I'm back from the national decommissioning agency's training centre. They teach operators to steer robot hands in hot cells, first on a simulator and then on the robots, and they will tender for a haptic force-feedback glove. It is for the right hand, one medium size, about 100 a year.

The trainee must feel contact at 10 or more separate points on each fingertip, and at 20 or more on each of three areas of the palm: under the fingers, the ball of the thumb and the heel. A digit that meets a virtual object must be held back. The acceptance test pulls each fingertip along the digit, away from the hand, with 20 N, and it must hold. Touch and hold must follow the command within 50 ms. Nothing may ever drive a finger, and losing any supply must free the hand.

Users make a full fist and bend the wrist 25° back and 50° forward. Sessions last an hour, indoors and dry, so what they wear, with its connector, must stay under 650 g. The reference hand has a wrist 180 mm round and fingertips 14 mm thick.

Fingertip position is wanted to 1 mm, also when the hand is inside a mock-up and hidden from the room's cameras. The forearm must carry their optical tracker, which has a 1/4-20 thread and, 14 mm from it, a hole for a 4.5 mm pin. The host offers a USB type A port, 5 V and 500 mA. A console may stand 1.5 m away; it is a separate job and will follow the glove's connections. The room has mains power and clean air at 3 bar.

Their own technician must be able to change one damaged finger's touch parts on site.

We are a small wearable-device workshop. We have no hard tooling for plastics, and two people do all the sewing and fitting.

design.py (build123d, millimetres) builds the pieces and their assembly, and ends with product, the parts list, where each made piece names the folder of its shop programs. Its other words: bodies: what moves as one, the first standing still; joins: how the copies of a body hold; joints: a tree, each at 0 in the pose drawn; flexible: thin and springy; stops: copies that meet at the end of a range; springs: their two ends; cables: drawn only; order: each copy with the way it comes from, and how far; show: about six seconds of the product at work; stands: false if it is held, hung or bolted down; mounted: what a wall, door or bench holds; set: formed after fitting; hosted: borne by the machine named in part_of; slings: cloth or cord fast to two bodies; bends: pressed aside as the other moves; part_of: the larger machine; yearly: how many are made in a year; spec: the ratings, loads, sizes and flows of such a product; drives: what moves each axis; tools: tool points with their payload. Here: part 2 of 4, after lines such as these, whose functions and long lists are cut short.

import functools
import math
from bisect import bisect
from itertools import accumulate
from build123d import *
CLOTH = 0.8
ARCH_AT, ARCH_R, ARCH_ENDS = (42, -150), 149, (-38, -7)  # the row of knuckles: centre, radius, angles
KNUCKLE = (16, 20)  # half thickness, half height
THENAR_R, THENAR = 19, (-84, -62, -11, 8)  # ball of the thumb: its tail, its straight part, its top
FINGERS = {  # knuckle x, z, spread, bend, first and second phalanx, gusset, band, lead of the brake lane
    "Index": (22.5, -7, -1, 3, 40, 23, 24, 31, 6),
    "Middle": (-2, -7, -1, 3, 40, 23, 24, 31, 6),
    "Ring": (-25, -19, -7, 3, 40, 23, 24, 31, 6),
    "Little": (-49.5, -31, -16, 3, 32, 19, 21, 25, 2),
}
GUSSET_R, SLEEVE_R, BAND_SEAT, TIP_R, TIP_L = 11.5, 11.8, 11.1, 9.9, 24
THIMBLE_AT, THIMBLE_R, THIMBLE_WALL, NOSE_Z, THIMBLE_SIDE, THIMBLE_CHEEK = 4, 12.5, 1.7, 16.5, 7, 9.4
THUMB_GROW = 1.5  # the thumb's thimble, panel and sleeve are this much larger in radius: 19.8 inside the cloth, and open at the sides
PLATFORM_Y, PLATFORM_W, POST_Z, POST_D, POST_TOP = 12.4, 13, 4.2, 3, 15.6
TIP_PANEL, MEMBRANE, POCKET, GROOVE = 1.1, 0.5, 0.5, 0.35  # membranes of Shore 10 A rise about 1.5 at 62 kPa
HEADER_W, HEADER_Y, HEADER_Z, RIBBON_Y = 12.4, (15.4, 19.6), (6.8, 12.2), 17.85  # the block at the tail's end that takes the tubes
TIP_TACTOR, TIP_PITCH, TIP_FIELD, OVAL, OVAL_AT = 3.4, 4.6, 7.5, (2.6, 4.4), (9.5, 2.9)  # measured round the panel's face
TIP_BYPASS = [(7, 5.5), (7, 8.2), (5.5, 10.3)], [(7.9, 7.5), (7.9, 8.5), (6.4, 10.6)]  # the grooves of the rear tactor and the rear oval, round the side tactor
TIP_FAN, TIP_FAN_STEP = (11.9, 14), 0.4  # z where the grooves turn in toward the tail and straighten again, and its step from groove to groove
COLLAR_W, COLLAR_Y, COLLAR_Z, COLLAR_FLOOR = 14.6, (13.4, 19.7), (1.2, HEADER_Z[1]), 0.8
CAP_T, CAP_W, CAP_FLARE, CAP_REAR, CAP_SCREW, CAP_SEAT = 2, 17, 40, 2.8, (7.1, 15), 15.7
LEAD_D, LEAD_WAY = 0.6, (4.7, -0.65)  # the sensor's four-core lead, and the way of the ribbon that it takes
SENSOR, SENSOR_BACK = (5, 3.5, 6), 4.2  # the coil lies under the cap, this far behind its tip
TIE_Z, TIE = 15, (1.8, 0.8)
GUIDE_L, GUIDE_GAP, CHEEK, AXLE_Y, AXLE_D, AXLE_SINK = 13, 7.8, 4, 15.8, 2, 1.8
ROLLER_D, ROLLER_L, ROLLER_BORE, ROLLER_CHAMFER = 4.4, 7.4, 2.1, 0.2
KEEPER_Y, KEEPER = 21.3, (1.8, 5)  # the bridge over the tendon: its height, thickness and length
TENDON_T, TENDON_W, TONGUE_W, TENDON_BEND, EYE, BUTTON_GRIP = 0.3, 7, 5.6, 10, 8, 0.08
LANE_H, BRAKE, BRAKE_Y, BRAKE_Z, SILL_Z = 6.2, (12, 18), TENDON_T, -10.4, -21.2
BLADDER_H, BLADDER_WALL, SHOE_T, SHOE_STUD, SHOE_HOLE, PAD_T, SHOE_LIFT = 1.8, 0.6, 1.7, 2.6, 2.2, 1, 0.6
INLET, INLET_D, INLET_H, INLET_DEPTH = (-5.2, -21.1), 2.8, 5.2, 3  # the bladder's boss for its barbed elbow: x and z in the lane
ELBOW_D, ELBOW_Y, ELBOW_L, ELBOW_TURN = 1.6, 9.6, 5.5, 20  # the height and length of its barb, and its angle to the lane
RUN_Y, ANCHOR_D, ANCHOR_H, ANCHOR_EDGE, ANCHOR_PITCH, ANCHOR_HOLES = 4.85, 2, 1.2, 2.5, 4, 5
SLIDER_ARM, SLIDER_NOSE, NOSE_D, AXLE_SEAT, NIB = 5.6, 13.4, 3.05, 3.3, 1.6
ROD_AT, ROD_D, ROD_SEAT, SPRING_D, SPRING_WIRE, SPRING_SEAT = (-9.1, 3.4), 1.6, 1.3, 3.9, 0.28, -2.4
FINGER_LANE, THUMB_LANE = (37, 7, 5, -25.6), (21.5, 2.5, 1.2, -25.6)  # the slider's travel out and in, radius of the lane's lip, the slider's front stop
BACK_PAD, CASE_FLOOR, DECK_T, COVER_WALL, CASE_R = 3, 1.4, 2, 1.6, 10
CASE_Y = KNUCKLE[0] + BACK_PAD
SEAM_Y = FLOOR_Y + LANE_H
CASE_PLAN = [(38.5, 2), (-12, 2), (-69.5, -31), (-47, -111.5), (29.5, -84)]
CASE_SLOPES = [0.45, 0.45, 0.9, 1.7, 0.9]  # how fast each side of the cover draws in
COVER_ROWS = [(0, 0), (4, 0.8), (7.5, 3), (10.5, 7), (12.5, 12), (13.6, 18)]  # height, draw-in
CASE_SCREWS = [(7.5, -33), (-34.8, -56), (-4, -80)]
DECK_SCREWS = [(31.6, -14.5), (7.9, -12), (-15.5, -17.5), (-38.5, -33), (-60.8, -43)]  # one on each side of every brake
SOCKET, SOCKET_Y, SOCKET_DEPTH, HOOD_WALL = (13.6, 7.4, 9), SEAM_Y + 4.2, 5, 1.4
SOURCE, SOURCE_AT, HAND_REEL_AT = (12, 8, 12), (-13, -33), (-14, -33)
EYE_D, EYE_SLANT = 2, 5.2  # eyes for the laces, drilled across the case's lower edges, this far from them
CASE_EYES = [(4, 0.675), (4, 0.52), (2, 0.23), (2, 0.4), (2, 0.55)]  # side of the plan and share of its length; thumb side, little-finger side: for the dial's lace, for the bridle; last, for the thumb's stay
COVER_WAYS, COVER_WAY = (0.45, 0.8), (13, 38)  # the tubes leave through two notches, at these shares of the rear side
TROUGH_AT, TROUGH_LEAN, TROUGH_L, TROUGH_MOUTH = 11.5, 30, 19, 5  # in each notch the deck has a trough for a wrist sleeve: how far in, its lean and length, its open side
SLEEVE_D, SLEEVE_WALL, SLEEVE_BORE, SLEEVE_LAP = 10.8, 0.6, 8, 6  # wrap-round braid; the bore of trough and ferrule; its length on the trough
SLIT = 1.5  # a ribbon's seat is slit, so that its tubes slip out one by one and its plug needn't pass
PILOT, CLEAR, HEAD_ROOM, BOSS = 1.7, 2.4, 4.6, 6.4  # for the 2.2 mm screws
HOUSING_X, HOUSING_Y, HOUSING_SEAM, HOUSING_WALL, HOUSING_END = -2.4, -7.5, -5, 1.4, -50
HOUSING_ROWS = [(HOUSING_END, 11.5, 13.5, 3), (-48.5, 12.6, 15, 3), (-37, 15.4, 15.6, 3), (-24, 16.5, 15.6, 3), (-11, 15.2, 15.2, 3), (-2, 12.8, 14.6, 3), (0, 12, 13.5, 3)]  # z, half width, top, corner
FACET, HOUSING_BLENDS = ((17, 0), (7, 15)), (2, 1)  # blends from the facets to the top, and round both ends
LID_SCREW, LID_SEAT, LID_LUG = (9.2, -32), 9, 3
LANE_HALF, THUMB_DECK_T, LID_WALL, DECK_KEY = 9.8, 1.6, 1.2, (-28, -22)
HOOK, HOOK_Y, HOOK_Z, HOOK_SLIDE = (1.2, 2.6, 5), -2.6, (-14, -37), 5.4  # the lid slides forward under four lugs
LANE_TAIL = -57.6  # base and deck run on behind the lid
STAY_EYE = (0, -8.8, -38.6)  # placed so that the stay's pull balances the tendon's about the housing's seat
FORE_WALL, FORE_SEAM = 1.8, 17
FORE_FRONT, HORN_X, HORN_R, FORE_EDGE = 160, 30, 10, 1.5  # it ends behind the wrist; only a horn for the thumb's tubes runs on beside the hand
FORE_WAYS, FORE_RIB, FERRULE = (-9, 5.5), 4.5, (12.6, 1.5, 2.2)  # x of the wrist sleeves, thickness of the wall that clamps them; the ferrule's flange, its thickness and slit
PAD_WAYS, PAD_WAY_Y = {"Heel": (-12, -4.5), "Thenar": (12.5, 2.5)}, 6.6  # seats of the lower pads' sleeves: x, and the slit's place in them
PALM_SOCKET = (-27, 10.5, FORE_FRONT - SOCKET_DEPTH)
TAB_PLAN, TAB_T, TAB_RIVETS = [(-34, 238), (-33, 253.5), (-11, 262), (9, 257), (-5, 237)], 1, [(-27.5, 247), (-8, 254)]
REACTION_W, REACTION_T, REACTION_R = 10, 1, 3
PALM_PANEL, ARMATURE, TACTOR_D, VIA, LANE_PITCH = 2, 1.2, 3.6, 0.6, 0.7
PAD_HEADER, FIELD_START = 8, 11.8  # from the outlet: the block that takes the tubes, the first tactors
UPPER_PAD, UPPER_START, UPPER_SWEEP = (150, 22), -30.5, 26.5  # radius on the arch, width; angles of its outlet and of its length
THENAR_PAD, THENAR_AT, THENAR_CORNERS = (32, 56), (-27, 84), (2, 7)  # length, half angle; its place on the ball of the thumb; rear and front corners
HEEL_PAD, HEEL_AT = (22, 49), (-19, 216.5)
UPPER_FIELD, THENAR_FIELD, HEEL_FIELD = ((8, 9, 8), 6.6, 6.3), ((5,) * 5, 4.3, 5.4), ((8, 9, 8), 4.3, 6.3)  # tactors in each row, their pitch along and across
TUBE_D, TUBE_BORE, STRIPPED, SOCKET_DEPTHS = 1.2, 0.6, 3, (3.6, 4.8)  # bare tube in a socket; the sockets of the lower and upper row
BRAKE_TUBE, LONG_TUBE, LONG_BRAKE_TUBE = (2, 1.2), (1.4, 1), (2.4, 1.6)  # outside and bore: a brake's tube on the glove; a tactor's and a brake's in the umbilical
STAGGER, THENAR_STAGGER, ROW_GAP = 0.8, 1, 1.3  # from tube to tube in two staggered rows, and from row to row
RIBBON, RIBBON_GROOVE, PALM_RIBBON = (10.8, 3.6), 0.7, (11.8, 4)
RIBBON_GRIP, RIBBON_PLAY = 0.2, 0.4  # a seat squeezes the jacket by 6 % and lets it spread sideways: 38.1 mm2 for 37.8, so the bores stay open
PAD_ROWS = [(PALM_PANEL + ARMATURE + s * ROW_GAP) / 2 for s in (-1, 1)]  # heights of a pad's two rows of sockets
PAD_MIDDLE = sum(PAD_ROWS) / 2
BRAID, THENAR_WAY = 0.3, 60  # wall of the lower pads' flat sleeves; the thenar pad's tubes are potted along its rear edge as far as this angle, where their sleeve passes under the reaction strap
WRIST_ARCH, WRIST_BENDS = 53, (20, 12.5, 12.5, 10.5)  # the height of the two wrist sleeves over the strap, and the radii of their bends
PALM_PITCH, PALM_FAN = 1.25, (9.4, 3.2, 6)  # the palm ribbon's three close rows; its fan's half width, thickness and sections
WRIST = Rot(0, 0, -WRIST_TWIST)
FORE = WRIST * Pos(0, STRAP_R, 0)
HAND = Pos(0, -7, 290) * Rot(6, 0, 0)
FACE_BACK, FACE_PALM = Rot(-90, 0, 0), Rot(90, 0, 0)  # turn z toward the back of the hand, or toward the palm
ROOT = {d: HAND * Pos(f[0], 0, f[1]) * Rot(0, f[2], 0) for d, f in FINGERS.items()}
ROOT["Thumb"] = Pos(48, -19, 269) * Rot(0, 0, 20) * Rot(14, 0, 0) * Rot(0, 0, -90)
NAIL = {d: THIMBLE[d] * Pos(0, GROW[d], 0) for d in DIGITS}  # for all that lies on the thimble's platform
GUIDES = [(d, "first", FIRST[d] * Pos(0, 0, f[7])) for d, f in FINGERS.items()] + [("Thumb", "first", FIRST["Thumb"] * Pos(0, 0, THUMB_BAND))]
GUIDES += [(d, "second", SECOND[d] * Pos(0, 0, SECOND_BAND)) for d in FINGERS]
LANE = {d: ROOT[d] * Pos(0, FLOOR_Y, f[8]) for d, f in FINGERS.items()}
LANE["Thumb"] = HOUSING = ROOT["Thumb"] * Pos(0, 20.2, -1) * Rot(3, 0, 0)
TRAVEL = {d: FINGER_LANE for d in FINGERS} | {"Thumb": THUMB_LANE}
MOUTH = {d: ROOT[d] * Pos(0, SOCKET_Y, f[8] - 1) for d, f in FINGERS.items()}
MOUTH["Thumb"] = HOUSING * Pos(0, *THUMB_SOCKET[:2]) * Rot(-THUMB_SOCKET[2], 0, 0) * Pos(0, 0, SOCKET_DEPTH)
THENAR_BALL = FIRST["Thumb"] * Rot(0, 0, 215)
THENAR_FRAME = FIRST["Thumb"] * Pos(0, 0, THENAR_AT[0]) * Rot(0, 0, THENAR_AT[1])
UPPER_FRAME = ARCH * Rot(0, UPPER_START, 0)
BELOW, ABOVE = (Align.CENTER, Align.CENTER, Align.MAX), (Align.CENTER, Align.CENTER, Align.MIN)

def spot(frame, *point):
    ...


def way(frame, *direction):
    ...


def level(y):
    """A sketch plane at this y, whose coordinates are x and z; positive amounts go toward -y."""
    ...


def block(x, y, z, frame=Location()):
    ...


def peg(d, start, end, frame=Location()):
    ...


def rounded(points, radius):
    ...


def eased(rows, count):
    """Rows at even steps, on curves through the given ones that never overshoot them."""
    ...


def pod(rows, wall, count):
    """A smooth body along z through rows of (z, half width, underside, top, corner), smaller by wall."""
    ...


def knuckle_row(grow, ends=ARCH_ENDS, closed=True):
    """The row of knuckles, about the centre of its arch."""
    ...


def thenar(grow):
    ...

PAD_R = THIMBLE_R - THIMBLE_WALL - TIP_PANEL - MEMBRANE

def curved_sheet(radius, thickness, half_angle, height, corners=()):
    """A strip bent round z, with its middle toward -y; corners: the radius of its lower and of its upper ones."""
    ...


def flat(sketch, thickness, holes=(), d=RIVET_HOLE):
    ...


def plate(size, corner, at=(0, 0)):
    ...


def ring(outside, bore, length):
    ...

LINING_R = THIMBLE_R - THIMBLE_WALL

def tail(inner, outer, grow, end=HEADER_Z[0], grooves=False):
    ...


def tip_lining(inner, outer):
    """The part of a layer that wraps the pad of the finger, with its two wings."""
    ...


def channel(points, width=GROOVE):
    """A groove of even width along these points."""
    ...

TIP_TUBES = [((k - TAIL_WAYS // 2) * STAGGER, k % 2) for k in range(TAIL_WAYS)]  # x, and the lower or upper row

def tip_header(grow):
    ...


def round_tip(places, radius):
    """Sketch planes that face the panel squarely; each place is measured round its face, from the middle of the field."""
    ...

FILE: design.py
def tip_panel(grow):
    """Seven round and four oval tactors; a groove runs from each to the socket of its own tube."""
    outer, inner, row = LINING_R + grow, LINING_R + grow - TIP_PANEL, TIP_PITCH * math.sin(math.radians(60))
    front, rear = TIP_FIELD + OVAL_AT[1], TIP_FIELD - OVAL_AT[1]
    starts = [[(TIP_PITCH / 2, TIP_FIELD + row)], [(TIP_PITCH, TIP_FIELD)], [(TIP_PITCH / 2, TIP_FIELD - row), *TIP_BYPASS[0]], [(OVAL_AT[0], rear), *TIP_BYPASS[1]], [(OVAL_AT[0], front)]]
    with BuildPart() as grooves:
        with BuildSketch(level(0)):
            add(channel([(0, TIP_FIELD), (0, NOSE_Z)]))
            for k, start in enumerate(starts, 1):
                run, (turn, straight) = [(inner * math.sin(arc / inner), z) for arc, z in start], (z + k * TIP_FAN_STEP for z in TIP_FAN)
                route = [*run, (run[-1][0], turn), (k * STAGGER, straight), (k * STAGGER, NOSE_Z)]
                add([channel([(s * x, z) for x, z in route]) for s in (-1, 1)])
        extrude(amount=outer, dir=(0, -1, 0))
        add(peg(2 * (inner + GROOVE), (0, 0, 0), (0, 0, NOSE_Z)), mode=Mode.INTERSECT)
    with BuildPart() as pockets:
        with BuildSketch(*round_tip([Pos(), *PolarLocations(TIP_PITCH, 6)], inner)):
            Circle(TIP_TACTOR / 2)
        with BuildSketch(*round_tip(GridLocations(2 * OVAL_AT[0], 2 * OVAL_AT[1], 2, 2), inner)):
            SlotOverall(OVAL[1], OVAL[0], rotation=90)
        extrude(amount=outer)
        add(peg(2 * (inner + POCKET), (0, 0, 0), (0, 0, NOSE_Z)), mode=Mode.INTERSECT)
    with BuildPart() as panel:
        add(tip_lining(inner, outer))
        add(grooves.part, mode=Mode.SUBTRACT)
        add(pockets.part, mode=Mode.SUBTRACT)
        add(tail(inner, outer, grow, HEADER_Z[1], grooves=True))
        add(tip_header(grow))
    return panel.part


def make_tip_panel():
    return tip_panel(0)


def make_thumb_panel():
    return tip_panel(THUMB_GROW)


def tip_membrane(grow):
    with BuildPart() as membrane:
        add(tip_lining(PAD_R + grow, PAD_R + grow + MEMBRANE))
        add(tail(PAD_R + grow, PAD_R + grow + MEMBRANE, grow))
    return membrane.part


def make_tip_membrane():
    return tip_membrane(0)


def make_thumb_membrane():
    return tip_membrane(THUMB_GROW)


def make_tip_collar():
    """A cradle on the thimble's post, held down by the cap. Its shoulder takes the ribbon's pull from the header, and its tongue keeps the tendon down."""
    seat, ears = (RIBBON[0] + RIBBON_PLAY) / 2, HEADER_W / 2 + 0.1
    with BuildPart() as collar:
        add(block((-COLLAR_W / 2, COLLAR_W / 2), COLLAR_Y, COLLAR_Z))
        chamfer(collar.edges().filter_by(Axis.Z).group_by(Axis.Y)[0], 0.4)
        add(block((-TENDON_W / 2 - 0.1, TENDON_W / 2 + 0.1), (PLATFORM_Y + TENDON_T, COLLAR_Y[0]), COLLAR_Z))
        add(block((-seat, seat), (RIBBON_Y - (RIBBON[1] - RIBBON_GRIP) / 2, 30), (0, HEADER_Z[0])), mode=Mode.SUBTRACT)
        add(block((-ears, ears), (COLLAR_Y[0] + COLLAR_FLOOR, 30), (HEADER_Z[0], NOSE_Z)), mode=Mode.SUBTRACT)
        add(peg(POST_D + 0.2, (0, PLATFORM_Y, POST_Z), (0, RIBBON_Y, POST_Z)), mode=Mode.SUBTRACT)
    return collar.part


def potted(size, corner):
    with BuildPart() as coil:
        Box(*size)
        fillet(coil.edges(), corner)
    return coil.part


def make_sensor():
    return potted(SENSOR, 0.6)


def make_cable_tie():
    low, high, inside = 10.45, COLLAR_Y[1] + CAP_T + TIE[1], 2 * CAP_SCREW[0] + 4
    with BuildPart() as tie:
        with BuildSketch():
            with Locations((0, (low + high) / 2)):
                RectangleRounded(inside + 2 * TIE[1], high - low, 0.9)
                Rectangle(inside, high - low - 2 * TIE[1], mode=Mode.SUBTRACT)
            with Locations((-inside / 2 - 1.5, RIBBON_Y)):
                Rectangle(3, 3)  # ratchet head
        extrude(amount=TIE[0] / 2, both=True)
    return tie.part


def screw(d, length, head, height, slot=False):
    with BuildPart() as piece:
        Cylinder(d / 2, length, align=BELOW)
        chamfer(piece.edges().sort_by(Axis.Z)[0], 0.2 * d)
        Cylinder(head / 2, height, align=ABOVE)
        fillet(piece.edges().group_by(Axis.Z)[-1], height * (0.15 if slot else 0.45))
        with Locations((0, 0, height)):
            Box(head if slot else 0.55 * head, 0.12 * head, height, mode=Mode.SUBTRACT)
            if not slot:
                Box(0.12 * head, 0.55 * head, height, mode=Mode.SUBTRACT)
    return piece.part


def make_cap_screw():
    return screw(1.6, 8, 3.2, 1.3)


AXLE_L = GUIDE_GAP + CHEEK - AXLE_SINK


def make_guide_screw():
    """Its shoulder seats on the far cheek, so that it can't pinch the roller."""
    with BuildPart() as axle:
        add(screw(1.6, AXLE_L + CHEEK, 3.8, 1.4, slot=True))
        Cylinder(AXLE_D / 2, AXLE_L, align=BELOW)
    return axle.part


def make_case_screw():
    return screw(2.2, 9.5, 4.2, 1.8)


def make_short_screw():
    return screw(2.2, 6.5, 4.2, 1.8)


# ---- Tendon guide: the origin lies on the finger's axis, in the middle of the band
def make_guide():
    half = GUIDE_GAP / 2 + CHEEK
    with BuildPart() as guide:
        with BuildSketch(Plane.YZ):
            with Locations((AXLE_Y, 0)):
                Circle(GUIDE_L / 2)
                Rectangle(AXLE_Y - 8, GUIDE_L, align=(Align.MAX, Align.CENTER))
        extrude(amount=half, both=True)
        with BuildSketch(Plane.YZ):
            with Locations((AXLE_Y - ROLLER_D / 2 - 0.4, 0)):
                Rectangle(2 * GUIDE_L, 2 * GUIDE_L, align=(Align.MIN, Align.CENTER))
        extrude(amount=GUIDE_GAP / 2, both=True, mode=Mode.SUBTRACT)
        with BuildSketch(Plane.YZ):
            with Locations((KEEPER_Y, 0)):
                Ellipse(KEEPER[0] / 2, KEEPER[1] / 2)  # keeps a slack tendon between the cheeks
        extrude(amount=GUIDE_GAP / 2, both=True)
        add(peg(2 * (BAND_SEAT + CLOTH), (0, 0, -GUIDE_L), (0, 0, GUIDE_L)), mode=Mode.SUBTRACT)
        add(peg(1.25, (-half, AXLE_Y, 0), (0, AXLE_Y, 0)), mode=Mode.SUBTRACT)
        add(peg(AXLE_D + 0.2, (0, AXLE_Y, 0), (half, AXLE_Y, 0)), mode=Mode.SUBTRACT)
        add(peg(6, (half - AXLE_SINK, AXLE_Y, 0), (half, AXLE_Y, 0)), mode=Mode.SUBTRACT)
    return guide.part


def make_roller():
    with BuildPart() as roller:
        add(ring(ROLLER_D, ROLLER_BORE, ROLLER_L))
        chamfer(roller.edges().filter_by(GeomType.CIRCLE).group_by(SortBy.RADIUS)[-1], ROLLER_CHAMFER)
    return roller.part


LOOP_R = (RUN_Y - TENDON_T / 2) / 2
BAR_Y = RUN_Y - LOOP_R
ANCHOR_Z = SILL_Z - 2.6
ANCHOR_ROW = [ANCHOR_Z + (ANCHOR_HOLES // 2 - k) * ANCHOR_PITCH for k in range(ANCHOR_HOLES)]


def slider_z(travel):
    return travel[3] - travel[0]


def tendon_corners(digit):
    """(y, z) of the tendon's middle in the plane of its digit, and its bends' radii: from the anchor round the slider, over the rollers, to the thimble."""
    turn = slider_z(TRAVEL[digit]) - SLIDER_ARM / 2 - LOOP_R
    lane = [LANE[digit] * Pos(0, y, z) for y, z in ((TENDON_T / 2, ANCHOR_ROW[0] + ANCHOR_EDGE), (TENDON_T / 2, turn), (RUN_Y, turn), (RUN_Y, 0.5))]
    rollers = [frame * Pos(0, AXLE_Y, 0) * Rot(12 * (where == "second"), 0, 0) * Pos(0, ROLLER_D / 2 + 0.6, 0) for d, where, frame in GUIDES if d == digit != "Thumb"]
    keeper = [frame * Pos(0, KEEPER_Y - KEEPER[0], -KEEPER[1] / 4) for d, _, frame in GUIDES if d == digit == "Thumb"]  # the thumb leans back
    end = [NAIL[digit] * Pos(0, PLATFORM_Y + TENDON_T / 2, z) for z in (-2, POST_Z + EYE)]
    points = [(ROOT[digit].inverse() * frame).position for frame in lane + rollers + keeper + end]
    return [(p.Y, p.Z) for p in points], [LOOP_R - 0.1] * 2 + [TENDON_BEND] * (len(points) - 4)


def tendon(digit):
    """It is buttoned over a post at each end, and comes off without a cut: the collar keeps its tongue down, the sill its tail. 22 N load the sealed holes with 37 MPa at most."""
    corners, radii = tendon_corners(digit)
    lane, thimble = (ROOT[digit].inverse() * f[digit] for f in (LANE, NAIL))
    with BuildPart() as strip:
        with BuildLine(Plane.YZ) as path:
            FilletPolyline(*corners, radius=radii)
        with BuildSketch(Plane((0, *corners[0]), x_dir=(1, 0, 0), z_dir=Vector(0, *corners[1]) - Vector(0, *corners[0]))):
            Rectangle(TENDON_W, TENDON_T)
        sweep(path=path.wire())
        add([block(x, (PLATFORM_Y - 1, PLATFORM_Y + 1), (0.5, NOSE_Z), thimble) for x in ((-TENDON_W, -TONGUE_W / 2), (TONGUE_W / 2, TENDON_W))], mode=Mode.SUBTRACT)
        add(peg(POST_D - BUTTON_GRIP, (0, PLATFORM_Y - 1, POST_Z), (0, PLATFORM_Y + 1, POST_Z), thimble), mode=Mode.SUBTRACT)
        add([peg(ANCHOR_D - BUTTON_GRIP, (0, -1, z), (0, 1, z), lane) for z in ANCHOR_ROW], mode=Mode.SUBTRACT)
    return strip.part


def make_tendon():
    return tendon("Index")


def make_little_tendon():
    return tendon("Little")


def make_thumb_tendon():
    return tendon("Thumb")


# ---- Air ribbons: jacketed silicone ribbon tubing, by the metre
def ribbon_planes(start, corners, end, lead=12):
    """start and end are frames whose z runs along the ribbon; it sweeps smoothly past the corners: (point, direction of its width)."""
    ends = [(spot(frame, 0, 0, z), way(frame, 1, 0, 0)) for frame, z in ((start, 0), (start, 1), (start, lead), (end, -lead), (end, -1), (end, 0))]
    line = [*ends[:3], *((Vector(p), Vector(w).normalized()) for p, w in corners), *ends[3:]]
    for _ in range(8):  # cut the corners
        line = [line[0], *((a[0] + (b[0] - a[0]) * t, a[1] + (b[1] - a[1]) * t) for a, b in zip(line, line[1:]) for t in (0.25, 0.75)), line[-1]]
    marks = [0, *accumulate((b[0] - a[0]).length for a, b in zip(line, line[1:]))]
    planes, count = [], round(marks[-1] / 4.4)
    for s in (0, *(lead / 2 + i / count * (marks[-1] - lead) for i in range(count + 1)), marks[-1]):
        k = min(bisect(marks, s), len(line) - 1)
        heading, side = (line[k][0] - line[k - 1][0]).normalized(), line[k][1]
        planes.append(Plane(line[k][0] - heading * (marks[k] - s), x_dir=side - heading * side.dot(heading), z_dir=heading))
    return planes


def ribbon(planes, outlines, places, lead=()):
    """At each plane: the jacket's outline and the places of its tubes, which stand out bare at both ends."""
    def ways(plane, spots, size):
        return [plane * (Pos(at) * Wire.make_rect(size, size)) for at in spots]

    def circles(plane, spots):
        return [plane * (Pos(at) * Wire.make_circle(TUBE_D / 2)) for at in spots]

    jacket = [[plane * outline, *ways(plane, lead, LEAD_D + 0.1)] for plane, outline in zip(planes, outlines)]
    bores = [ways(plane, spots, TUBE_BORE) for plane, spots in zip(planes, places)]
    inner, count = len(planes) - 3, len(planes) // 15 + 1
    cuts = [0, *(1 + inner * i // count for i in range(count + 1)), len(planes) - 1]  # straight in its seats, and short arcs between them
    faces = [face for rows in (jacket, bores) for wires in zip(*rows) for a, b in zip(cuts, cuts[1:]) for face in Shell.make_loft(wires[a : b + 1]).faces()]
    for end, out in ((0, -STRIPPED), (-1, STRIPPED)):
        roots, run = circles(planes[end], places[end]), planes[end].z_dir * out
        faces.append(Face(jacket[end][0], jacket[end][1:] + roots))
        for root, bore in zip(roots, bores[end]):
            faces += [*(Face.extrude(edge, run) for edge in root.edges() + bore.edges()), Pos(run) * Face(root, [bore])]
    return Solid(Shell(faces))


def digit_ribbon(digit):
    """Eleven tubes in two rows, and a way for the sensor's lead."""
    with BuildSketch() as section:
        RectangleRounded(*RIBBON, RIBBON[1] / 4)
        with GridLocations(RIBBON[0], 0, 2, 1):
            Circle(RIBBON_GROOVE / 2, mode=Mode.SUBTRACT)
    planes = digit_planes(digit)
    return ribbon(planes, [section.wire()] * len(planes), [[(x, (0.5 - row) * ROW_GAP) for x, row in TIP_TUBES]] * len(planes), [LEAD_WAY])


# Lengths, and in brackets what a fist takes: long fingers 184 (166), little finger 179 (157), thumb 117 (104)
RIBBON_ARCHES = {  # x, y, z in the frame of the digit's knuckle
    "Index": [(0, 20, 68), (2, 38, 74), (4, 58, 86), (8, 80, 70), (8, 80, 44), (3, 52, 26)],
    "Middle": [(0, 20, 68), (0, 38, 75), (0, 58, 86), (0, 80, 70), (0, 80, 44), (0, 52, 26)],
    "Little": [(0, 21, 56), (0, 38, 63), (0, 58, 76), (0, 80, 61), (0, 80, 36), (0, 52, 19)],
    "Thumb": [(0, 36.5, 23), (0, 50, 21), (0, 71, 21), (0, 76, 6), (0, 67, -5), (0, 52, -3)],
}
RIBBON_ARCHES["Ring"] = RIBBON_ARCHES["Middle"]


def digit_planes(digit):
    start = ROOT[digit].inverse() * NAIL[digit] * Pos(0, RIBBON_Y, HEADER_Z[0]) * Rot(180, 0, 0)
    end = ROOT[digit].inverse() * MOUTH[digit] * Pos(0, 0, -SOCKET_DEPTH) * Rot(180, 0, 0)
    return ribbon_planes(start, [(p, (1, -p[0] / 14, 0)) for p in RIBBON_ARCHES[digit]], end)


def make_index_ribbon():
    return digit_ribbon("Index")


def make_finger_ribbon():
    return digit_ribbon("Middle")


def make_little_ribbon():
    return digit_ribbon("Little")


def make_thumb_ribbon():
    return digit_ribbon("Thumb")


PALM_LOOP = [  # corner, direction of the width
    ((-62, -24, 259), (-0.3, 0, 1)), ((-86, -16, 254), (-0.2, 0, 1)), ((-106, -2, 248), (-0.3, 0.2, 1)), ((-96, 12, 233), (-0.7, 0.5, 0.6)),
    ((-76, 26, 231), (-0.5, 0.5, 0.7)), ((-62, 46, 230), (-0.1, 0.2, 1)), ((-46, 60, 218), (0.6, -0.2, 0.8)), ((-32, 64, 197), (1, -0.3, 0.4)), ((-22, 49, 181), (1, -0.2, 0.1)),
]


PALM_Y = KNUCKLE[0] + PALM_RIBBON[1] / 2


def palm_ribbon_section(fan):
    """Outline and tubes. At fan 1 the 25 tubes lie on the two rows of the pad's sockets; at 0 they are packed in three."""
    def place(v, rise, x, y):
        return Vector(fan * v + (1 - fan) * x, fan * (PALM_Y - rise) + (1 - fan) * y)

    tubes = []
    for k, (v, rise) in enumerate(pad_ports(upper_rise, STAGGER)):
        column, row = (k // 3 - 4 + 0.5, (0.5 - k % 2) * math.sqrt(3)) if k % 3 else (k // 3 - 4, 0)
        tubes.append(place(v, rise, column * PALM_PITCH, row * PALM_PITCH))
    half = (fan * PALM_FAN[1] + (1 - fan) * PALM_RIBBON[1]) / 2
    middle = [place(u * PALM_FAN[0], upper_rise(u * PALM_FAN[0]), u * (PALM_RIBBON[0] - PALM_RIBBON[1]) / 2, 0) for u in (-1, -0.5, 0, 0.5, 1)]
    spine, edges = Edge.make_spline(middle), []
    for s in (1, -1):
        along = [spine.tangent_at(p) * s * half for p in middle[::s]]
        side = [p + Vector(t.Y, -t.X) for p, t in zip(middle[::s], along)]
        edges += [Edge.make_spline(side), Edge.make_three_point_arc(side[-1], middle[::s][-1] + along[-1], middle[::s][-1] * 2 - side[-1])]
    return Wire(edges), tubes


def palm_planes():
    start = UPPER_FRAME * Pos(0, -PALM_Y, UPPER_PAD[0]) * Rot(0, -90, 0)
    return ribbon_planes(start, PALM_LOOP, FORE * Pos(PALM_SOCKET) * Rot(180, 0, 0))


def make_palm_ribbon():
    planes = palm_planes()
    return ribbon(planes, *zip(*(palm_ribbon_section((1 + math.cos(math.pi * min(k / PALM_FAN[2], 1))) / 2) for k in range(len(planes)))))


# ---- Sleeves over the bare tubes
def along_thenar(angle, z):
    """A place for tubes on the ball of the thumb, from the middle of the pad's outlet."""
    return Rot(0, 0, angle) * Pos(0, -THENAR_R - MEMBRANE - PAD_MIDDLE, z - THENAR_PAD[0] / 2)


PAD_SLEEVES = {  # outside the glove and over the laces, ahead of the strap; in the wrist's frame: corner, direction of the width
    "Heel": [
        ((-37.2, -18.2, 181.5), (0, 0, 1)), ((-45.7, -3.5, 179), (0, 0, 1)), ((-41.4, 12.5, 175.5), (0, 0, 1)), ((-30.5, 25.5, 175.5), (0, 0, 1)), ((-19, 31, 176.5), (0.6, 0.1, 0.8)), ((-12, 33, 172), (1, 0, 0.2)),
    ],
    "Thenar": [
        ((41.5, -9, 203), (0, 1, 0.1)), ((42.3, -5, 192), (0, 0.9, 0.4)), ((43.8, 2, 183.5), (0, 0.4, 0.9)), ((42.6, 13.4, 181), (0, 0, 1)), ((29.6, 24.9, 180), (0, 0, 1)),
        ((19.5, 30.5, 178), (-0.6, 0.1, 0.8)), ((12.5, 33, 172), (-1, 0, 0.2)),
    ],
}
PAD_STARTS = {"Heel": Plane((-27.7, -24.4, 185.5), x_dir=(0.5, -0.35, -0.8), z_dir=(-0.75, 0.4, -0.5)).location * Rot(0, 0, 180), "Thenar": WRIST.inverse() * THENAR_FRAME * along_thenar(THENAR_WAY, -5) * Rot(180, 0, 0)}


def pad_mouth(pad):
    return Pos(PAD_WAYS[pad][0], PAD_WAY_Y, FORE_FRONT)


def pad_planes(pad):
    end = WRIST.inverse() * FORE * pad_mouth(pad) * Pos(0, 0, -FORE_RIB) * Rot(180, 0, 180 * (pad == "Thenar"))
    return ribbon_planes(PAD_STARTS[pad], PAD_SLEEVES[pad], end, 8)


def pad_sleeve(pad):
    """Flat braid round a pad's 25 tubes, sewn down on its way and gripped by the forearm case."""
    planes, walls = pad_planes(pad), []
    for wall in (0, BRAID):
        with BuildSketch() as section:
            RectangleRounded(*(v - 2 * wall for v in PALM_RIBBON), 1.4 - wall)
        walls.append([plane * section.wire() for plane in planes])
    cuts = [0, 1, len(planes) // 2, len(planes) - 2, len(planes) - 1]
    faces = [face for wires in walls for a, b in zip(cuts, cuts[1:]) for face in Shell.make_loft(wires[a : b + 1]).faces()]
    return Solid(Shell(faces + [Face(walls[0][end], [walls[1][end]]) for end in (0, -1)]))


def make_heel_sleeve():
    return pad_sleeve("Heel")


def make_thenar_sleeve():
    return pad_sleeve("Thenar")


def trough_frame(k):
    """At the foot of a trough, in the hand's frame; z runs up it, and its open side faces -y."""
    return case_side(3, COVER_WAYS[k]) * Pos(0, SEAM_Y + DECK_T - CASE_Y, TROUGH_AT) * Rot(-90 - TROUGH_LEAN, 0, 0)


def wrist_path(k):
    """From the trough over the wrist into the forearm case, in its frame: 97 are free, and a wrist bent 60 forward parts its ends by 88 at most."""
    top, x, z = FORE.inverse() * HAND * trough_frame(k) * Pos(0, 0, TROUGH_L), FORE_WAYS[k], FORE_FRONT + WRIST_BENDS[-1] + 1
    rise = spot(top, 0, 0, SLEEVE_LAP)
    with BuildLine() as path:
        FilletPolyline(spot(top, 0, 0, -SLEEVE_LAP), rise, (rise.X, WRIST_ARCH, rise.Z), (x, WRIST_ARCH, z), (x, FORE_SEAM, z), (x, FORE_SEAM, FORE_FRONT - FORE_RIB), radius=WRIST_BENDS)
    return path.wire()


def wrist_sleeve(k):
    """It takes a snag from case to case, and the tubes lie slack in it."""
    path = wrist_path(k)
    with BuildPart() as braid:
        with BuildSketch(Plane(path @ 0, z_dir=path % 0)):
            Circle(SLEEVE_D / 2)
            Circle(SLEEVE_D / 2 - SLEEVE_WALL, mode=Mode.SUBTRACT)
        sweep(path=path)
    return braid.part


def make_outer_sleeve():
    return wrist_sleeve(0)


def make_inner_sleeve():
    return wrist_sleeve(1)


def make_sleeve_tie():
    with BuildPart() as tie:
        with BuildSketch():
            Circle(SLEEVE_D / 2 + TIE[1])
            with Locations((0, -SLEEVE_D / 2 - 1.6)):
                Rectangle(3, 3)  # ratchet head
            Circle(SLEEVE_D / 2, mode=Mode.SUBTRACT)
        extrude(amount=TIE[0] / 2, both=True)
    return tie.part


def make_sleeve_ferrule():
    """Its flange catches behind the forearm case's wall, and it keeps the clamp off the tubes, which slip in by its slit."""
    flange, thick, slit = FERRULE
    with BuildPart() as ferrule:
        Cylinder(SLEEVE_D / 2 - SLEEVE_WALL, FORE_RIB, align=ABOVE)
        chamfer(ferrule.edges().sort_by(Axis.Z)[-1], 0.3)
        Cylinder(flange / 2, thick, align=BELOW)
        Hole(SLEEVE_BORE / 2)
        Box(slit, flange, 4 * FORE_RIB, align=(Align.CENTER, Align.MIN, Align.CENTER), mode=Mode.SUBTRACT)
    return ferrule.part


# ---- Palm panels, 25 tactors each: pockets toward the skin, and on the back, under the armature, a groove from each.
# Short of the header it passes through to the membrane's side, and there rises into the socket of its own tube.
PAD_TUBES = 25


def tactor_field(counts, along, across):
    """Each tactor's place and groove, as (along, across) from the middle of the outlet."""
    field = []
    for row, count in enumerate(counts):
        v = (row - (len(counts) - 1) / 2) * across
        for k in range(count):
            u, lane = FIELD_START + (k + (max(counts) - count) / 2) * along, v + LANE_PITCH * ((k + 1) // 2) * (-1) ** k
            field.append(((u, v), [(PAD_HEADER + 0.8, lane), (u, lane)] + [(u, v)] * (k > 0)))
    return field


def pad_ports(rise, stagger):
    """The sockets' middles in the outlet's face; rise(v) is the height between the two rows."""
    ports_ = []
    for k in range(PAD_TUBES):
        v = (k - PAD_TUBES // 2) * stagger
        normal = Vector(rise(v - 0.01) - rise(v + 0.01), 0.02).normalized() * (k % 2 - 0.5) * ROW_GAP
        ports_.append((v + normal.X, rise(v) + normal.Y))
    return ports_


def pad_sockets(outlet, rise, stagger):
    return [peg(TUBE_D, (v, h, -0.5), (v, h, SOCKET_DEPTHS[k % 2]), outlet.location) for k, (v, h) in enumerate(pad_ports(rise, stagger))]


def pad_cutter(shapes, reach):
    return [Solid.extrude(reach[0] * face, reach[1]) for face in shapes]


def pad_risers(below, place, reach, stagger):
    """The ways from the membrane's side up into the sockets."""
    risers = []
    for row, depth in enumerate(SOCKET_DEPTHS):
        spots = [(k - PAD_TUBES // 2) * stagger for k in range(row, PAD_TUBES, 2)]
        with BuildPart() as vias:
            add(pad_cutter([channel([place(depth - 0.5, v), place(depth + 0.1, v)]) for v in spots], reach))
            add(below(PAD_ROWS[row]), mode=Mode.INTERSECT)
        risers += vias.solids()
    return risers


def channel_layer(blank, sockets, below, field, place, reach, stagger=STAGGER, fine=99):
    """below(h) is the body under the height h in the layer; place lays (along, across) on the sketch."""
    def laid(points):
        (u0, v), (u1, _) = points[:2]
        count = math.ceil((u1 - u0) / fine)
        return [place(u0 + (u1 - u0) * i / count, v) for i in range(count + 1)] + [place(*p) for p in points[2:]]

    def at_tactors(outline):
        return pad_cutter([Pos(place(*at)) * Face(outline) for at, _ in field], reach)

    lanes = sorted(points[0] for _, points in field)
    ends = [(SOCKET_DEPTHS[k % 2], (k - PAD_TUBES // 2) * stagger) for k in range(PAD_TUBES)]
    with BuildPart() as pockets:
        add(at_tactors(Wire.make_circle(TACTOR_D / 2)))
        add(pad_cutter([channel([place(*p) for p in ((u + 0.2, v), (u - 0.5, v), (SOCKET_DEPTHS[1] + 0.6, end[1]), end)]) for (u, v), end in zip(lanes, ends)], reach))
        add(below(POCKET), mode=Mode.INTERSECT)
    with BuildPart() as grooves:
        add(pad_cutter([channel(laid(points)) for _, points in field], reach))
        add(below(PALM_PANEL - GROOVE), mode=Mode.SUBTRACT)
    with BuildPart() as layer:
        add(blank)
        add(pockets.part, mode=Mode.SUBTRACT)
        add(grooves.part, mode=Mode.SUBTRACT)
        add(at_tactors(Wire.make_rect(VIA, VIA)), mode=Mode.SUBTRACT)
        add(pad_cutter([channel([place(u - 0.2, v), place(u + 0.4, v)], GROOVE + 0.04) for u, v in lanes], reach), mode=Mode.SUBTRACT)
        add(pad_risers(below, place, reach, stagger), mode=Mode.SUBTRACT)
        add(sockets, mode=Mode.SUBTRACT)
    return layer.part


UPPER_SEAM = math.degrees(PAD_HEADER / UPPER_PAD[0])  # where header and armature meet
UPPER_OUTLET = Plane((0, 0, UPPER_PAD[0]), x_dir=(0, 0, 1), z_dir=(1, 0, 0))
THENAR_OUTLET = Plane((0, 0, -THENAR_PAD[0] / 2), x_dir=(-1, 0, 0), z_dir=(0, 0, 1))
HEEL_OUTLET = Plane((0, -HEEL_PAD[1] / 2, 0), x_dir=(-1, 0, 0), z_dir=(0, 1, 0))

CURVED_REACH = (level(-5), (0, -20, 0))


def upper_layer(low, thickness, angles=(0, UPPER_SWEEP)):
    """A layer of the pad under the fingers, about the centre of the knuckles' arch."""
    radius, width = UPPER_PAD
    with BuildPart() as layer:
        with BuildSketch(Plane(Rot(0, angles[0], 0) * Plane.YZ.location)):
            with Locations((0, ARCH_R)):
                Ellipse(KNUCKLE[0] + low + thickness, KNUCKLE[1] + low + thickness)
                Ellipse(KNUCKLE[0] + low, KNUCKLE[1] + low, mode=Mode.SUBTRACT)
            with Locations((0, radius)):
                Rectangle(2 * KNUCKLE[0], width, align=(Align.MAX, Align.CENTER), mode=Mode.INTERSECT)
        revolve(axis=Axis.Y, revolution_arc=angles[1] - angles[0])
    return layer.part


def upper_core(grow):
    return knuckle_row(grow, (-12, UPPER_SWEEP + 12), closed=False)


def upper_rise(v):
    thick, high = (half + MEMBRANE + PAD_MIDDLE for half in KNUCKLE)
    return thick * math.sqrt(1 - ((v + UPPER_PAD[0] - ARCH_R) / high) ** 2)


def upper_place(u, v):
    angle = u / UPPER_PAD[0]
    return (UPPER_PAD[0] + v) * math.sin(angle), (UPPER_PAD[0] + v) * math.cos(angle)


def upper_sockets():
    return pad_sockets(UPPER_OUTLET, upper_rise, STAGGER)


def make_upper_membrane():
    return upper_layer(0, MEMBRANE)


def make_upper_panel():
    blank = [upper_layer(MEMBRANE, PALM_PANEL + ARMATURE, (0, UPPER_SEAM)), upper_layer(MEMBRANE, PALM_PANEL, (UPPER_SEAM, UPPER_SWEEP))]
    return channel_layer(blank, upper_sockets(), lambda h: upper_core(MEMBRANE + h), tactor_field(*UPPER_FIELD), upper_place, CURVED_REACH, fine=12)


def make_upper_armature():
    return upper_layer(MEMBRANE + PALM_PANEL, ARMATURE, (UPPER_SEAM, UPPER_SWEEP))


def thenar_layer(low, thickness, start=0, corners=THENAR_CORNERS):
    length, half_angle = THENAR_PAD
    with BuildPart() as layer:
        with Locations((0, 0, start / 2)):
            add(curved_sheet(THENAR_R - 1, 5, half_angle, length - start, corners))
        add(thenar_core(low + thickness), mode=Mode.INTERSECT)
        add(thenar_core(low), mode=Mode.SUBTRACT)
    return layer.part


def thenar_core(grow):
    return peg(2 * (THENAR_R + grow), (0, 0, -THENAR_PAD[0]), (0, 0, THENAR_PAD[0]))


def thenar_place(u, v):
    return -v, u - THENAR_PAD[0] / 2


def thenar_sockets():
    return pad_sockets(THENAR_OUTLET, lambda v: math.sqrt((THENAR_R + MEMBRANE + PAD_MIDDLE) ** 2 - v**2), THENAR_STAGGER)


def make_thenar_membrane():
    return thenar_layer(0, MEMBRANE)


def make_thenar_panel():
    with BuildPart() as blank:
        add(thenar_layer(MEMBRANE, PALM_PANEL + ARMATURE))
        with BuildSketch(THENAR_OUTLET.offset(PAD_HEADER)):  # seat of the armature
            Circle(2 * THENAR_R)
            Circle(THENAR_R + MEMBRANE + PALM_PANEL, mode=Mode.SUBTRACT)
        extrude(amount=THENAR_PAD[0], mode=Mode.SUBTRACT)
    return channel_layer(blank.part, thenar_sockets(), lambda h: thenar_core(MEMBRANE + h), tactor_field(*THENAR_FIELD), thenar_place, CURVED_REACH, THENAR_STAGGER)


def make_thenar_armature():
    return thenar_layer(MEMBRANE + PALM_PANEL, ARMATURE, PAD_HEADER, (0.5, THENAR_CORNERS[1]))


FLAT_REACH = (Plane.XY.offset(-0.5), (0, 0, 5))


def heel_core(h):
    return block((-50, 50), (-50, 50), (-20, h))


def heel_place(u, v):
    return -v, u - HEEL_PAD[1] / 2


def heel_sockets():
    return pad_sockets(HEEL_OUTLET, lambda v: PAD_MIDDLE, STAGGER)


def make_heel_membrane():
    return flat(plate(HEEL_PAD, 0.5), MEMBRANE)


def make_heel_panel():
    with BuildPart() as blank:
        add(flat(plate(HEEL_PAD, 0.5), PALM_PANEL + ARMATURE))
        add(block((-50, 50), (PAD_HEADER - HEEL_PAD[1] / 2, 50), (PALM_PANEL, 10)), mode=Mode.SUBTRACT)  # seat of the armature
    return channel_layer(blank.part, heel_sockets(), heel_core, tactor_field(*HEEL_FIELD), heel_place, FLAT_REACH)


def make_heel_armature():
    with BuildSketch() as plan:
        add(plate((HEEL_PAD[0], HEEL_PAD[1] - PAD_HEADER + 2), 0.5, (HEEL_AT[0], HEEL_AT[1] + PAD_HEADER / 2 + 1)))
        add(rounded(TAB_PLAN, 3))
    return flat(plan.sketch, ARMATURE, TAB_RIVETS)


# ---- Brake: the origin lies at the lane's mouth, on its floor, under the middle of the tendon
TAPE_HALF, ROD_HALF, ARM_X = ROLLER_L / 2 + 0.2, SPRING_D / 2 + 0.25, -ROLLER_L / 2 - 0.15


def lane_end(travel):
    return slider_z(travel) - travel[1] - SLIDER_ARM


def lane_room(travel, frame=Location()):
    """All that is hollow in one lane."""
    (x, y), lip, stop = ROD_AT, travel[2], travel[3]
    rear, top, sill, front = lane_end(travel), LANE_H + 1, RUN_Y - 0.35, BRAKE_Z + BRAKE[1] / 2 + 0.2
    with BuildPart() as room:
        add(block((-BRAKE[0] / 2 - 0.2, BRAKE[0] / 2 + 0.2), (BRAKE_Y, top), (2 * BRAKE_Z - front, front)))
        add(block((x - ROD_HALF, TAPE_HALF), (0, top), (rear, stop)))  # slider
        add(block((x - ROD_HALF, x + ROD_HALF), (0, top), (stop, SPRING_SEAT)))
        add(block((-TAPE_HALF, TAPE_HALF), (0, top), (stop, SILL_Z)))  # the tendon's fixed end
        add(block((TAPE_HALF - NIB, TAPE_HALF), (0, sill), (stop - (SLIDER_ARM - ROLLER_D) / 2, SILL_Z)), mode=Mode.SUBTRACT)  # stops the roller's far end
        add(block((-TAPE_HALF, TAPE_HALF), (0, TENDON_T + 0.3), (rear, front)))  # way of its tail
        add(block((-TAPE_HALF, TAPE_HALF), (sill, top), (SILL_Z, front)))
        add(block((x, INLET[0] + INLET_D / 2 + 0.7), (BRAKE_Y, top), (INLET[1] - INLET_D / 2 - 0.2, 2 * BRAKE_Z - front + 0.5)))  # the bladder's boss
        add(peg(ANCHOR_D, (0, 0, ANCHOR_Z), (0, ANCHOR_H, ANCHOR_Z)), mode=Mode.SUBTRACT)
        add(block((x - ROD_D / 2 - 0.05, x + ROD_D / 2 + 0.05), (y - ROD_D / 2, top), (rear - ROD_SEAT - 0.1, SPRING_SEAT + ROD_SEAT + 0.1)))  # the rod's ends lie in open slots
    with BuildPart() as mouth:  # the tendon bends over a round lip, and swings as the finger spreads
        add(block((-BRAKE[0] / 2, BRAKE[0] / 2), (max(sill - 2 * lip, -3), top), (front, 16)))
        add(peg(2 * lip, (-BRAKE[0], sill - lip, front), (BRAKE[0], sill - lip, front)), mode=Mode.SUBTRACT)
        add(block((-BRAKE[0], BRAKE[0]), (-3, sill - lip), (front, front + lip)), mode=Mode.SUBTRACT)
    return [frame * room.part, frame * mouth.part]


def rod_keepers(travel, frame=Location()):
    """Two tongues under a deck, which keep a rod in its slots."""
    x, y = ROD_AT
    return [block((x - ROD_D / 2 + 0.1, x + ROD_D / 2 - 0.1), (y + ROD_D / 2 + 0.05, LANE_H), (z + 0.1, z + ROD_SEAT - 0.1), frame) for z in (lane_end(travel) - ROD_SEAT, SPRING_SEAT)]


BOSS_AT, NECK_AT = (INLET[0], BRAKE_Z - INLET[1]), (INLET[0] + 1.6, BRAKE[1] / 2 - 2)  # the ends of the bladder's neck, in its own plan


def bladder_plan():
    with BuildSketch() as plan:
        add(plate(BRAKE, 1.2))
        add(channel([NECK_AT, BOSS_AT], INLET_D - 0.2))
        with Locations(BOSS_AT):
            Circle(INLET_D / 2)
    return plan.sketch


def make_bladder_foot():
    return flat(bladder_plan(), MEMBRANE)


def make_bladder():
    """Its elbow is bonded 3 deep in a boss beside the cup, where nothing flexes; the deck holds the boss down."""
    with BuildPart() as bladder:
        add(flat(bladder_plan(), BLADDER_H))
        with Locations((*BOSS_AT, BLADDER_H)):
            Cylinder(INLET_D / 2, INLET_H - BLADDER_H, align=ABOVE)
        add(peg(SHOE_STUD, (0, 0, BLADDER_H), (0, 0, BLADDER_H + SHOE_T - 0.5)))  # draws the shoe off the tendon when the air is let out
        with BuildSketch():
            RectangleRounded(*(v - 3 * BLADDER_WALL for v in BRAKE), 0.3)
            add(channel([NECK_AT, BOSS_AT], BRAKE_TUBE[1]))
            with Locations(BOSS_AT):
                Circle(BRAKE_TUBE[1] / 2)
        extrude(amount=BLADDER_H - BLADDER_WALL, dir=(0, 0, 1), mode=Mode.SUBTRACT)
        add([peg(BRAKE_TUBE[1], (*BOSS_AT, 0), (*BOSS_AT, INLET_H)), peg(ELBOW_D, (*BOSS_AT, INLET_H - INLET_DEPTH), (*BOSS_AT, INLET_H))], mode=Mode.SUBTRACT)
    return bladder.part


ELBOW = Pos(INLET[0], ELBOW_Y, INLET[1]) * Rot(0, -ELBOW_TURN, 0)  # at its corner, in the lane
ELBOW_LEG = ELBOW_Y - (BRAKE_Y + MEMBRANE + INLET_H - INLET_DEPTH)


def make_brake_elbow():
    """The brake's tube is pushed over its barb, so that a bladder comes out on its own."""
    with BuildPart() as elbow:
        with BuildLine() as path:
            FilletPolyline((0, -ELBOW_LEG, 0), (0, 0, 0), (0, 0, -ELBOW_L), radius=1.3)
        with BuildSketch(level(-ELBOW_LEG)):
            Circle(ELBOW_D / 2)
            Circle(BRAKE_TUBE[1] / 2, mode=Mode.SUBTRACT)
        sweep(path=path.wire())
        with BuildSketch(Plane.XZ):
            Polygon((BRAKE_TUBE[1] / 2, -ELBOW_L), (ELBOW_D / 2, -ELBOW_L), (ELBOW_D / 2 + 0.15, 1.8 - ELBOW_L), (BRAKE_TUBE[1] / 2, 1.8 - ELBOW_L), align=None)
        revolve(axis=Axis.Z)
    return elbow.part


def make_brake_shoe():
    return flat(plate(BRAKE, 1), SHOE_T, [(0, 0)], SHOE_HOLE)


def make_friction_pad():
    return flat(plate(BRAKE, 1), PAD_T)


def make_slider():
    (x, y), half, z = ROD_AT, ROD_HALF - 0.25, -SLIDER_ARM / 2
    with BuildPart() as slider:
        add(block((x - half, ARM_X), (0.25, LANE_H - 0.25), (-SLIDER_ARM, 0)))
        add(peg(NOSE_D, (x, y, 0), (x, y, SLIDER_NOSE)))  # runs inside the spring
        add(peg(ROD_D + 0.2, (x, y, -SLIDER_ARM), (x, y, SLIDER_NOSE)), mode=Mode.SUBTRACT)
        add(peg(AXLE_D + 0.1, (ARM_X - AXLE_SEAT, BAR_Y, z), (ARM_X, BAR_Y, z)), mode=Mode.SUBTRACT)
    return slider.part


SLIDER_AXLE_L = AXLE_SEAT + ROLLER_L - 0.2


def make_slider_axle():
    return ring(AXLE_D, 0, SLIDER_AXLE_L)


def rod_length(travel):
    return SPRING_SEAT - lane_end(travel) + 2 * ROD_SEAT


def spring_length(travel):
    return SPRING_SEAT - slider_z(travel)


def make_spring_rod():
    return ring(ROD_D, 0, rod_length(FINGER_LANE))


def make_thumb_rod():
    return ring(ROD_D, 0, rod_length(THUMB_LANE))


def make_return_spring():
    return ring(SPRING_D, SPRING_D - 2 * SPRING_WIRE, spring_length(FINGER_LANE))


def make_thumb_spring():
    return ring(SPRING_D, SPRING_D - 2 * SPRING_WIRE, spring_length(THUMB_LANE))


# ---- Case on the back of the hand
def case_plan(inset, draw_in=0.0):
    """The case's outline, smaller by inset all round and by draw_in at each side's own rate."""
    points, lines = [Vector(p) for p in CASE_PLAN], []
    for a, b, rate in zip(points, points[1:] + points[:1], CASE_SLOPES):
        inward = (b - a).normalized().rotate(Axis.Z, 90)
        lines.append((inward, inward.dot(a) + inset + draw_in * rate))
    corners = [((p * n.Y - q * m.Y) / m.cross(n).Z, (q * m.X - p * n.X) / m.cross(n).Z) for (m, p), (n, q) in zip(lines[-1:] + lines, lines)]
    return rounded(corners, CASE_R - inset)


def dome(wall):
    """The cover's shape, smaller by wall."""
    rows, wires = eased(COVER_ROWS, 9), []
    for k, (height, draw_in) in enumerate(rows):
        a, b = rows[max(k - 1, 0)], rows[min(k + 1, len(rows) - 1)]
        lean = math.atan2(b[1] - a[1], b[0] - a[0]) if 0 < k < len(rows) - 1 else k and math.pi / 2
        wires.append(level(SEAM_Y + height - wall * math.sin(lean)) * case_plan(wall * (0.3 + 0.7 * math.cos(lean)), draw_in).wire())
    return Solid.make_loft(wires)


def case_side(side, share):
    """A frame on the case's lower edge: y points up and z inward."""
    a, b = (Vector(x, CASE_Y, z) for x, z in (CASE_PLAN[side], CASE_PLAN[(side + 1) % len(CASE_PLAN)]))
    return Plane(a + (b - a) * share, x_dir=b - a, z_dir=(b - a).cross(Vector(0, 1, 0))).location


def upright(d, at, low, high):
    return peg(d, (at[0], low, at[1]), (at[0], high, at[1]))


def make_back_pad():
    return flat(rounded([(20, 2), (-8, 2), (-52, 32), (-36, 84), (18, 72)][::-1], 6), BACK_PAD)


def make_hand_case():
    with BuildPart() as case:
        with BuildSketch(level(SEAM_Y)):
            add(case_plan(0))
        extrude(amount=SEAM_Y - CASE_Y, dir=(0, -1, 0))
        fillet(case.edges().group_by(Axis.Y)[0], 2)
        add([peg(EYE_D, (0, EYE_SLANT + 2, -2), (0, -2, EYE_SLANT + 2), case_side(*at)) for at in CASE_EYES], mode=Mode.SUBTRACT)
        for finger in FINGERS:
            add(lane_room(FINGER_LANE, HAND.inverse() * LANE[finger]), mode=Mode.SUBTRACT)
        add([upright(PILOT, at, CASE_Y - 1, SEAM_Y) for at in CASE_SCREWS + DECK_SCREWS], mode=Mode.SUBTRACT)
    return case.part


def socket_room(frame, size=RIBBON, slit=0, rise=0):
    """The seat that grips a ribbon's jacket, behind a lead-in, and the way on for its bare tubes; the frame stands in the mouth. A slit at this x rises out of it."""
    wide, thick = size[0] + RIBBON_PLAY, size[1] - RIBBON_GRIP
    x, y = (v / 2 - 0.25 for v in size)
    with BuildPart() as room:
        for z, more in ((-SOCKET_DEPTH, 0), (-0.5, 0), (0, 1), (6, 1)):
            with BuildSketch(Plane.XY.offset(z)):
                Rectangle(wide + more, thick + more)
        loft(ruled=True)
        add(block((-x, x), (-y, y), (-SOCKET[2] - 0.1, -1)))
        if rise:
            add(block((slit - SLIT / 2, slit + SLIT / 2), (0, rise), (-SOCKET[2] - 0.1, 1)))
    return frame * room.part


def inlet_way(frame=Location()):
    """The slot in a deck that passes over a brake's elbow."""
    half = ELBOW_D / 2 + 0.3
    return block((-half, half), (LANE_H - ELBOW_Y - 1, 2), (-ELBOW_L - 0.3, half), frame * ELBOW)


def trough():
    """The tubes lie free in it; a tie draws the sleeve onto its outside, behind a bead."""
    outside = SLEEVE_D - 2 * SLEEVE_WALL
    with BuildPart() as horn:
        add(peg(outside, (0, 0, -4), (0, 0, TROUGH_L)))
        add(peg(outside + 0.4, (0, 0, TROUGH_L - 1.5), (0, 0, TROUGH_L - 0.5)))
        add(block((-outside / 2 - 0.8, outside / 2 + 0.8), (-outside / 2, outside / 2), (-4, TROUGH_L - SLEEVE_LAP - 0.2)))
        add([peg(SLEEVE_BORE, (0, 0, -4), (0, 0, TROUGH_L)), block((-TROUGH_MOUTH / 2, TROUGH_MOUTH / 2), (-outside, 0), (-4, TROUGH_L))], mode=Mode.SUBTRACT)
        add(block((-SLEEVE_BORE / 2, SLEEVE_BORE / 2), (-outside, 0), (-4, 7)), mode=Mode.SUBTRACT)  # way in from the deck
    return horn.part


def make_brake_deck():
    with BuildPart() as troughs:
        add([trough_frame(k) * trough() for k in range(len(COVER_WAYS))])
        split(bisect_by=level(SEAM_Y + DECK_T / 2), keep=Keep.BOTTOM)
    with BuildPart() as deck:
        with BuildSketch(level(SEAM_Y)):
            add(case_plan(COVER_WALL + 1))
        extrude(amount=DECK_T, dir=(0, 1, 0))
        for finger in FINGERS:
            mouth = HAND.inverse() * MOUTH[finger]
            add(block((-SOCKET[0] / 2, SOCKET[0] / 2), (SEAM_Y - SOCKET_Y, SEAM_Y - SOCKET_Y + SOCKET[1]), (-SOCKET[2], 0), mouth))
            add(rod_keepers(FINGER_LANE, HAND.inverse() * LANE[finger]))
            add([socket_room(mouth, rise=SOCKET[1]), inlet_way(HAND.inverse() * LANE[finger])], mode=Mode.SUBTRACT)
        add(troughs.part)
        add([upright(CLEAR, at, 0, 40) for at in CASE_SCREWS + DECK_SCREWS], mode=Mode.SUBTRACT)
    return deck.part


COVER_SEAT = SEAM_Y + DECK_T + 1.4


def make_hand_cover():
    with BuildPart() as bosses:
        add([upright(BOSS, at, SEAM_Y + DECK_T, 50) for at in CASE_SCREWS])
        add(dome(COVER_WALL / 2), mode=Mode.INTERSECT)
    half, low, top = SOCKET[0] / 2 + 0.2, SEAM_Y - SOCKET_Y, SEAM_Y - SOCKET_Y + SOCKET[1] + 0.2
    with BuildPart() as hood:  # over a ribbon's socket
        add(block((-half - HOOD_WALL, half + HOOD_WALL), (low, top + HOOD_WALL), (-SOCKET[2] - 5, 0)))
        fillet(hood.edges().group_by(Axis.Y)[-1].sort_by(Axis.Z)[:-1], HOOD_WALL)
    mouths = [HAND.inverse() * MOUTH[finger] for finger in FINGERS]
    with BuildPart() as cover:
        add(dome(0))
        add([mouth * hood.part for mouth in mouths])
        add(dome(COVER_WALL), mode=Mode.SUBTRACT)
        add(bosses.part)
        for at in CASE_SCREWS:
            add([upright(CLEAR, at, 0, 50), upright(HEAD_ROOM, at, COVER_SEAT, 50)], mode=Mode.SUBTRACT)
        for mouth in mouths:
            add([block((-half, half), (low - 1, top), (-SOCKET[2] - 0.2, 1), mouth), block((-half, half), (low - 1, 12), (0, 12), mouth)], mode=Mode.SUBTRACT)
        with BuildSketch(*(Plane(case_side(3, share) * FACE_BACK) for share in COVER_WAYS)):  # ways out to the forearm case
            RectangleRounded(*COVER_WAY, 4)
        extrude(amount=30, mode=Mode.SUBTRACT)
    return cover.part


def make_source():
    return potted(SOURCE, 1)


# ---- Thumb housing, in the frame of its lane
@functools.cache
def housing_body(wall):
    (x0, y0), (x1, y1) = FACET
    shift = wall * math.hypot(1, (x0 - x1) / (y1 - y0))
    with BuildPart() as body:
        add(pod([(z, w, HOUSING_Y - 6, top, r) for z, w, top, r in HOUSING_ROWS], wall, 20))
        with BuildSketch():
            side = [(2 * x0 - x1 - shift, 2 * y0 - y1), (2 * x1 - x0 - shift, 2 * y1 - y0)]
            Polygon(*side, *((-x, y) for x, y in side[::-1]), align=None)
        extrude(amount=-2 * HOUSING_ROWS[0][0], both=True, mode=Mode.INTERSECT)
        if not wall:
            fillet(body.edges().filter_by(GeomType.BSPLINE).filter_by(lambda e: e.length > -HOUSING_END).sort_by(Axis.Y)[-2:], HOUSING_BLENDS[0])
            fillet([edge for end in (0, -1) for edge in body.faces().sort_by(Axis.Z)[end].edges()], HOUSING_BLENDS[1])
    return Pos(HOUSING_X, 0, 0) * body.part


def across(near, far):
    """The span of x on each side of the housing's middle."""
    return [sorted((HOUSING_X + s * near, HOUSING_X + s * far)) for s in (-1, 1)]


def centred(half):
    return HOUSING_X - half, HOUSING_X + half


DECK_TOP = LANE_H + THUMB_DECK_T


def deck_key(play):
    return block((TAPE_HALF + 1.4 - play, HOUSING_X + LANE_HALF + play), (LANE_H - 2.2 - play, LANE_H), (DECK_KEY[0] - play, DECK_KEY[1] + play))


def make_thumb_base():
    with BuildPart() as base:
        add(housing_body(0))
        add(block((-30, 30), (HOUSING_Y, HOUSING_SEAM), (-60, 1)), mode=Mode.INTERSECT)
        with BuildSketch(Plane.YZ.offset(HOUSING_X)):  # the lane's block; its tail lies on the reaction strap
            Polygon((HOUSING_SEAM, 0), (HOUSING_SEAM, HOUSING_END), (HOUSING_Y, HOUSING_END), (HOUSING_Y, REACTION_AT[2] - REACTION_W / 2), (-1.4, LANE_TAIL), (LANE_H, LANE_TAIL), (LANE_H, 0), align=None)
        extrude(amount=LANE_HALF, both=True)
        add([block(x, (HOOK_Y, HOOK_Y + HOOK[1]), (z, z + HOOK[2])) for x in across(LANE_HALF, LANE_HALF + HOOK[0]) for z in HOOK_Z])
        add(lane_room(THUMB_LANE), mode=Mode.SUBTRACT)
        add(deck_key(0.15), mode=Mode.SUBTRACT)
        add(block(centred(LANE_HALF - 1.5), (HOUSING_Y, -1.4), (-40, -22)), mode=Mode.SUBTRACT)
        with BuildSketch(Plane.YZ.offset(STAY_EYE[0])):  # lug for the stay
            with Locations(STAY_EYE[1:]):
                Circle(3.2)
                Rectangle(-1.4 - STAY_EYE[1], 6.4, align=(Align.MIN, Align.CENTER))
                Circle(EYE_D / 2, mode=Mode.SUBTRACT)
        extrude(amount=2, both=True)
        add(HOUSING.inverse() * THENAR_BALL * thenar(0), mode=Mode.SUBTRACT)  # its seat on the ball of the thumb
    return base.part


def make_thumb_deck():
    """It carries the friction pad; its key passes the pad's pull to the base."""
    y, z = LID_SCREW
    with BuildPart() as deck:
        add([block(x, (LANE_H, y + 2.8), (z - 2.8, z + 2.8)) for x in across(2.6, LID_SEAT - LID_WALL - 0.1)])
        add(housing_body(HOUSING_WALL + 0.2), mode=Mode.INTERSECT)
        add(block(centred(LANE_HALF), (LANE_H, DECK_TOP), (LANE_TAIL, 0)))
        add([deck_key(0), *rod_keepers(THUMB_LANE)])
        add([block(x, (LANE_H, DECK_TOP), (z - LID_LUG - HOOK_SLIDE - 0.2, z + LID_LUG + 0.2)) for x in across(LID_SEAT - LID_WALL - 0.1, 20)], mode=Mode.SUBTRACT)
        add([peg(PILOT, (-20, y, z), (20, y, z)), inlet_way()], mode=Mode.SUBTRACT)
    return deck.part
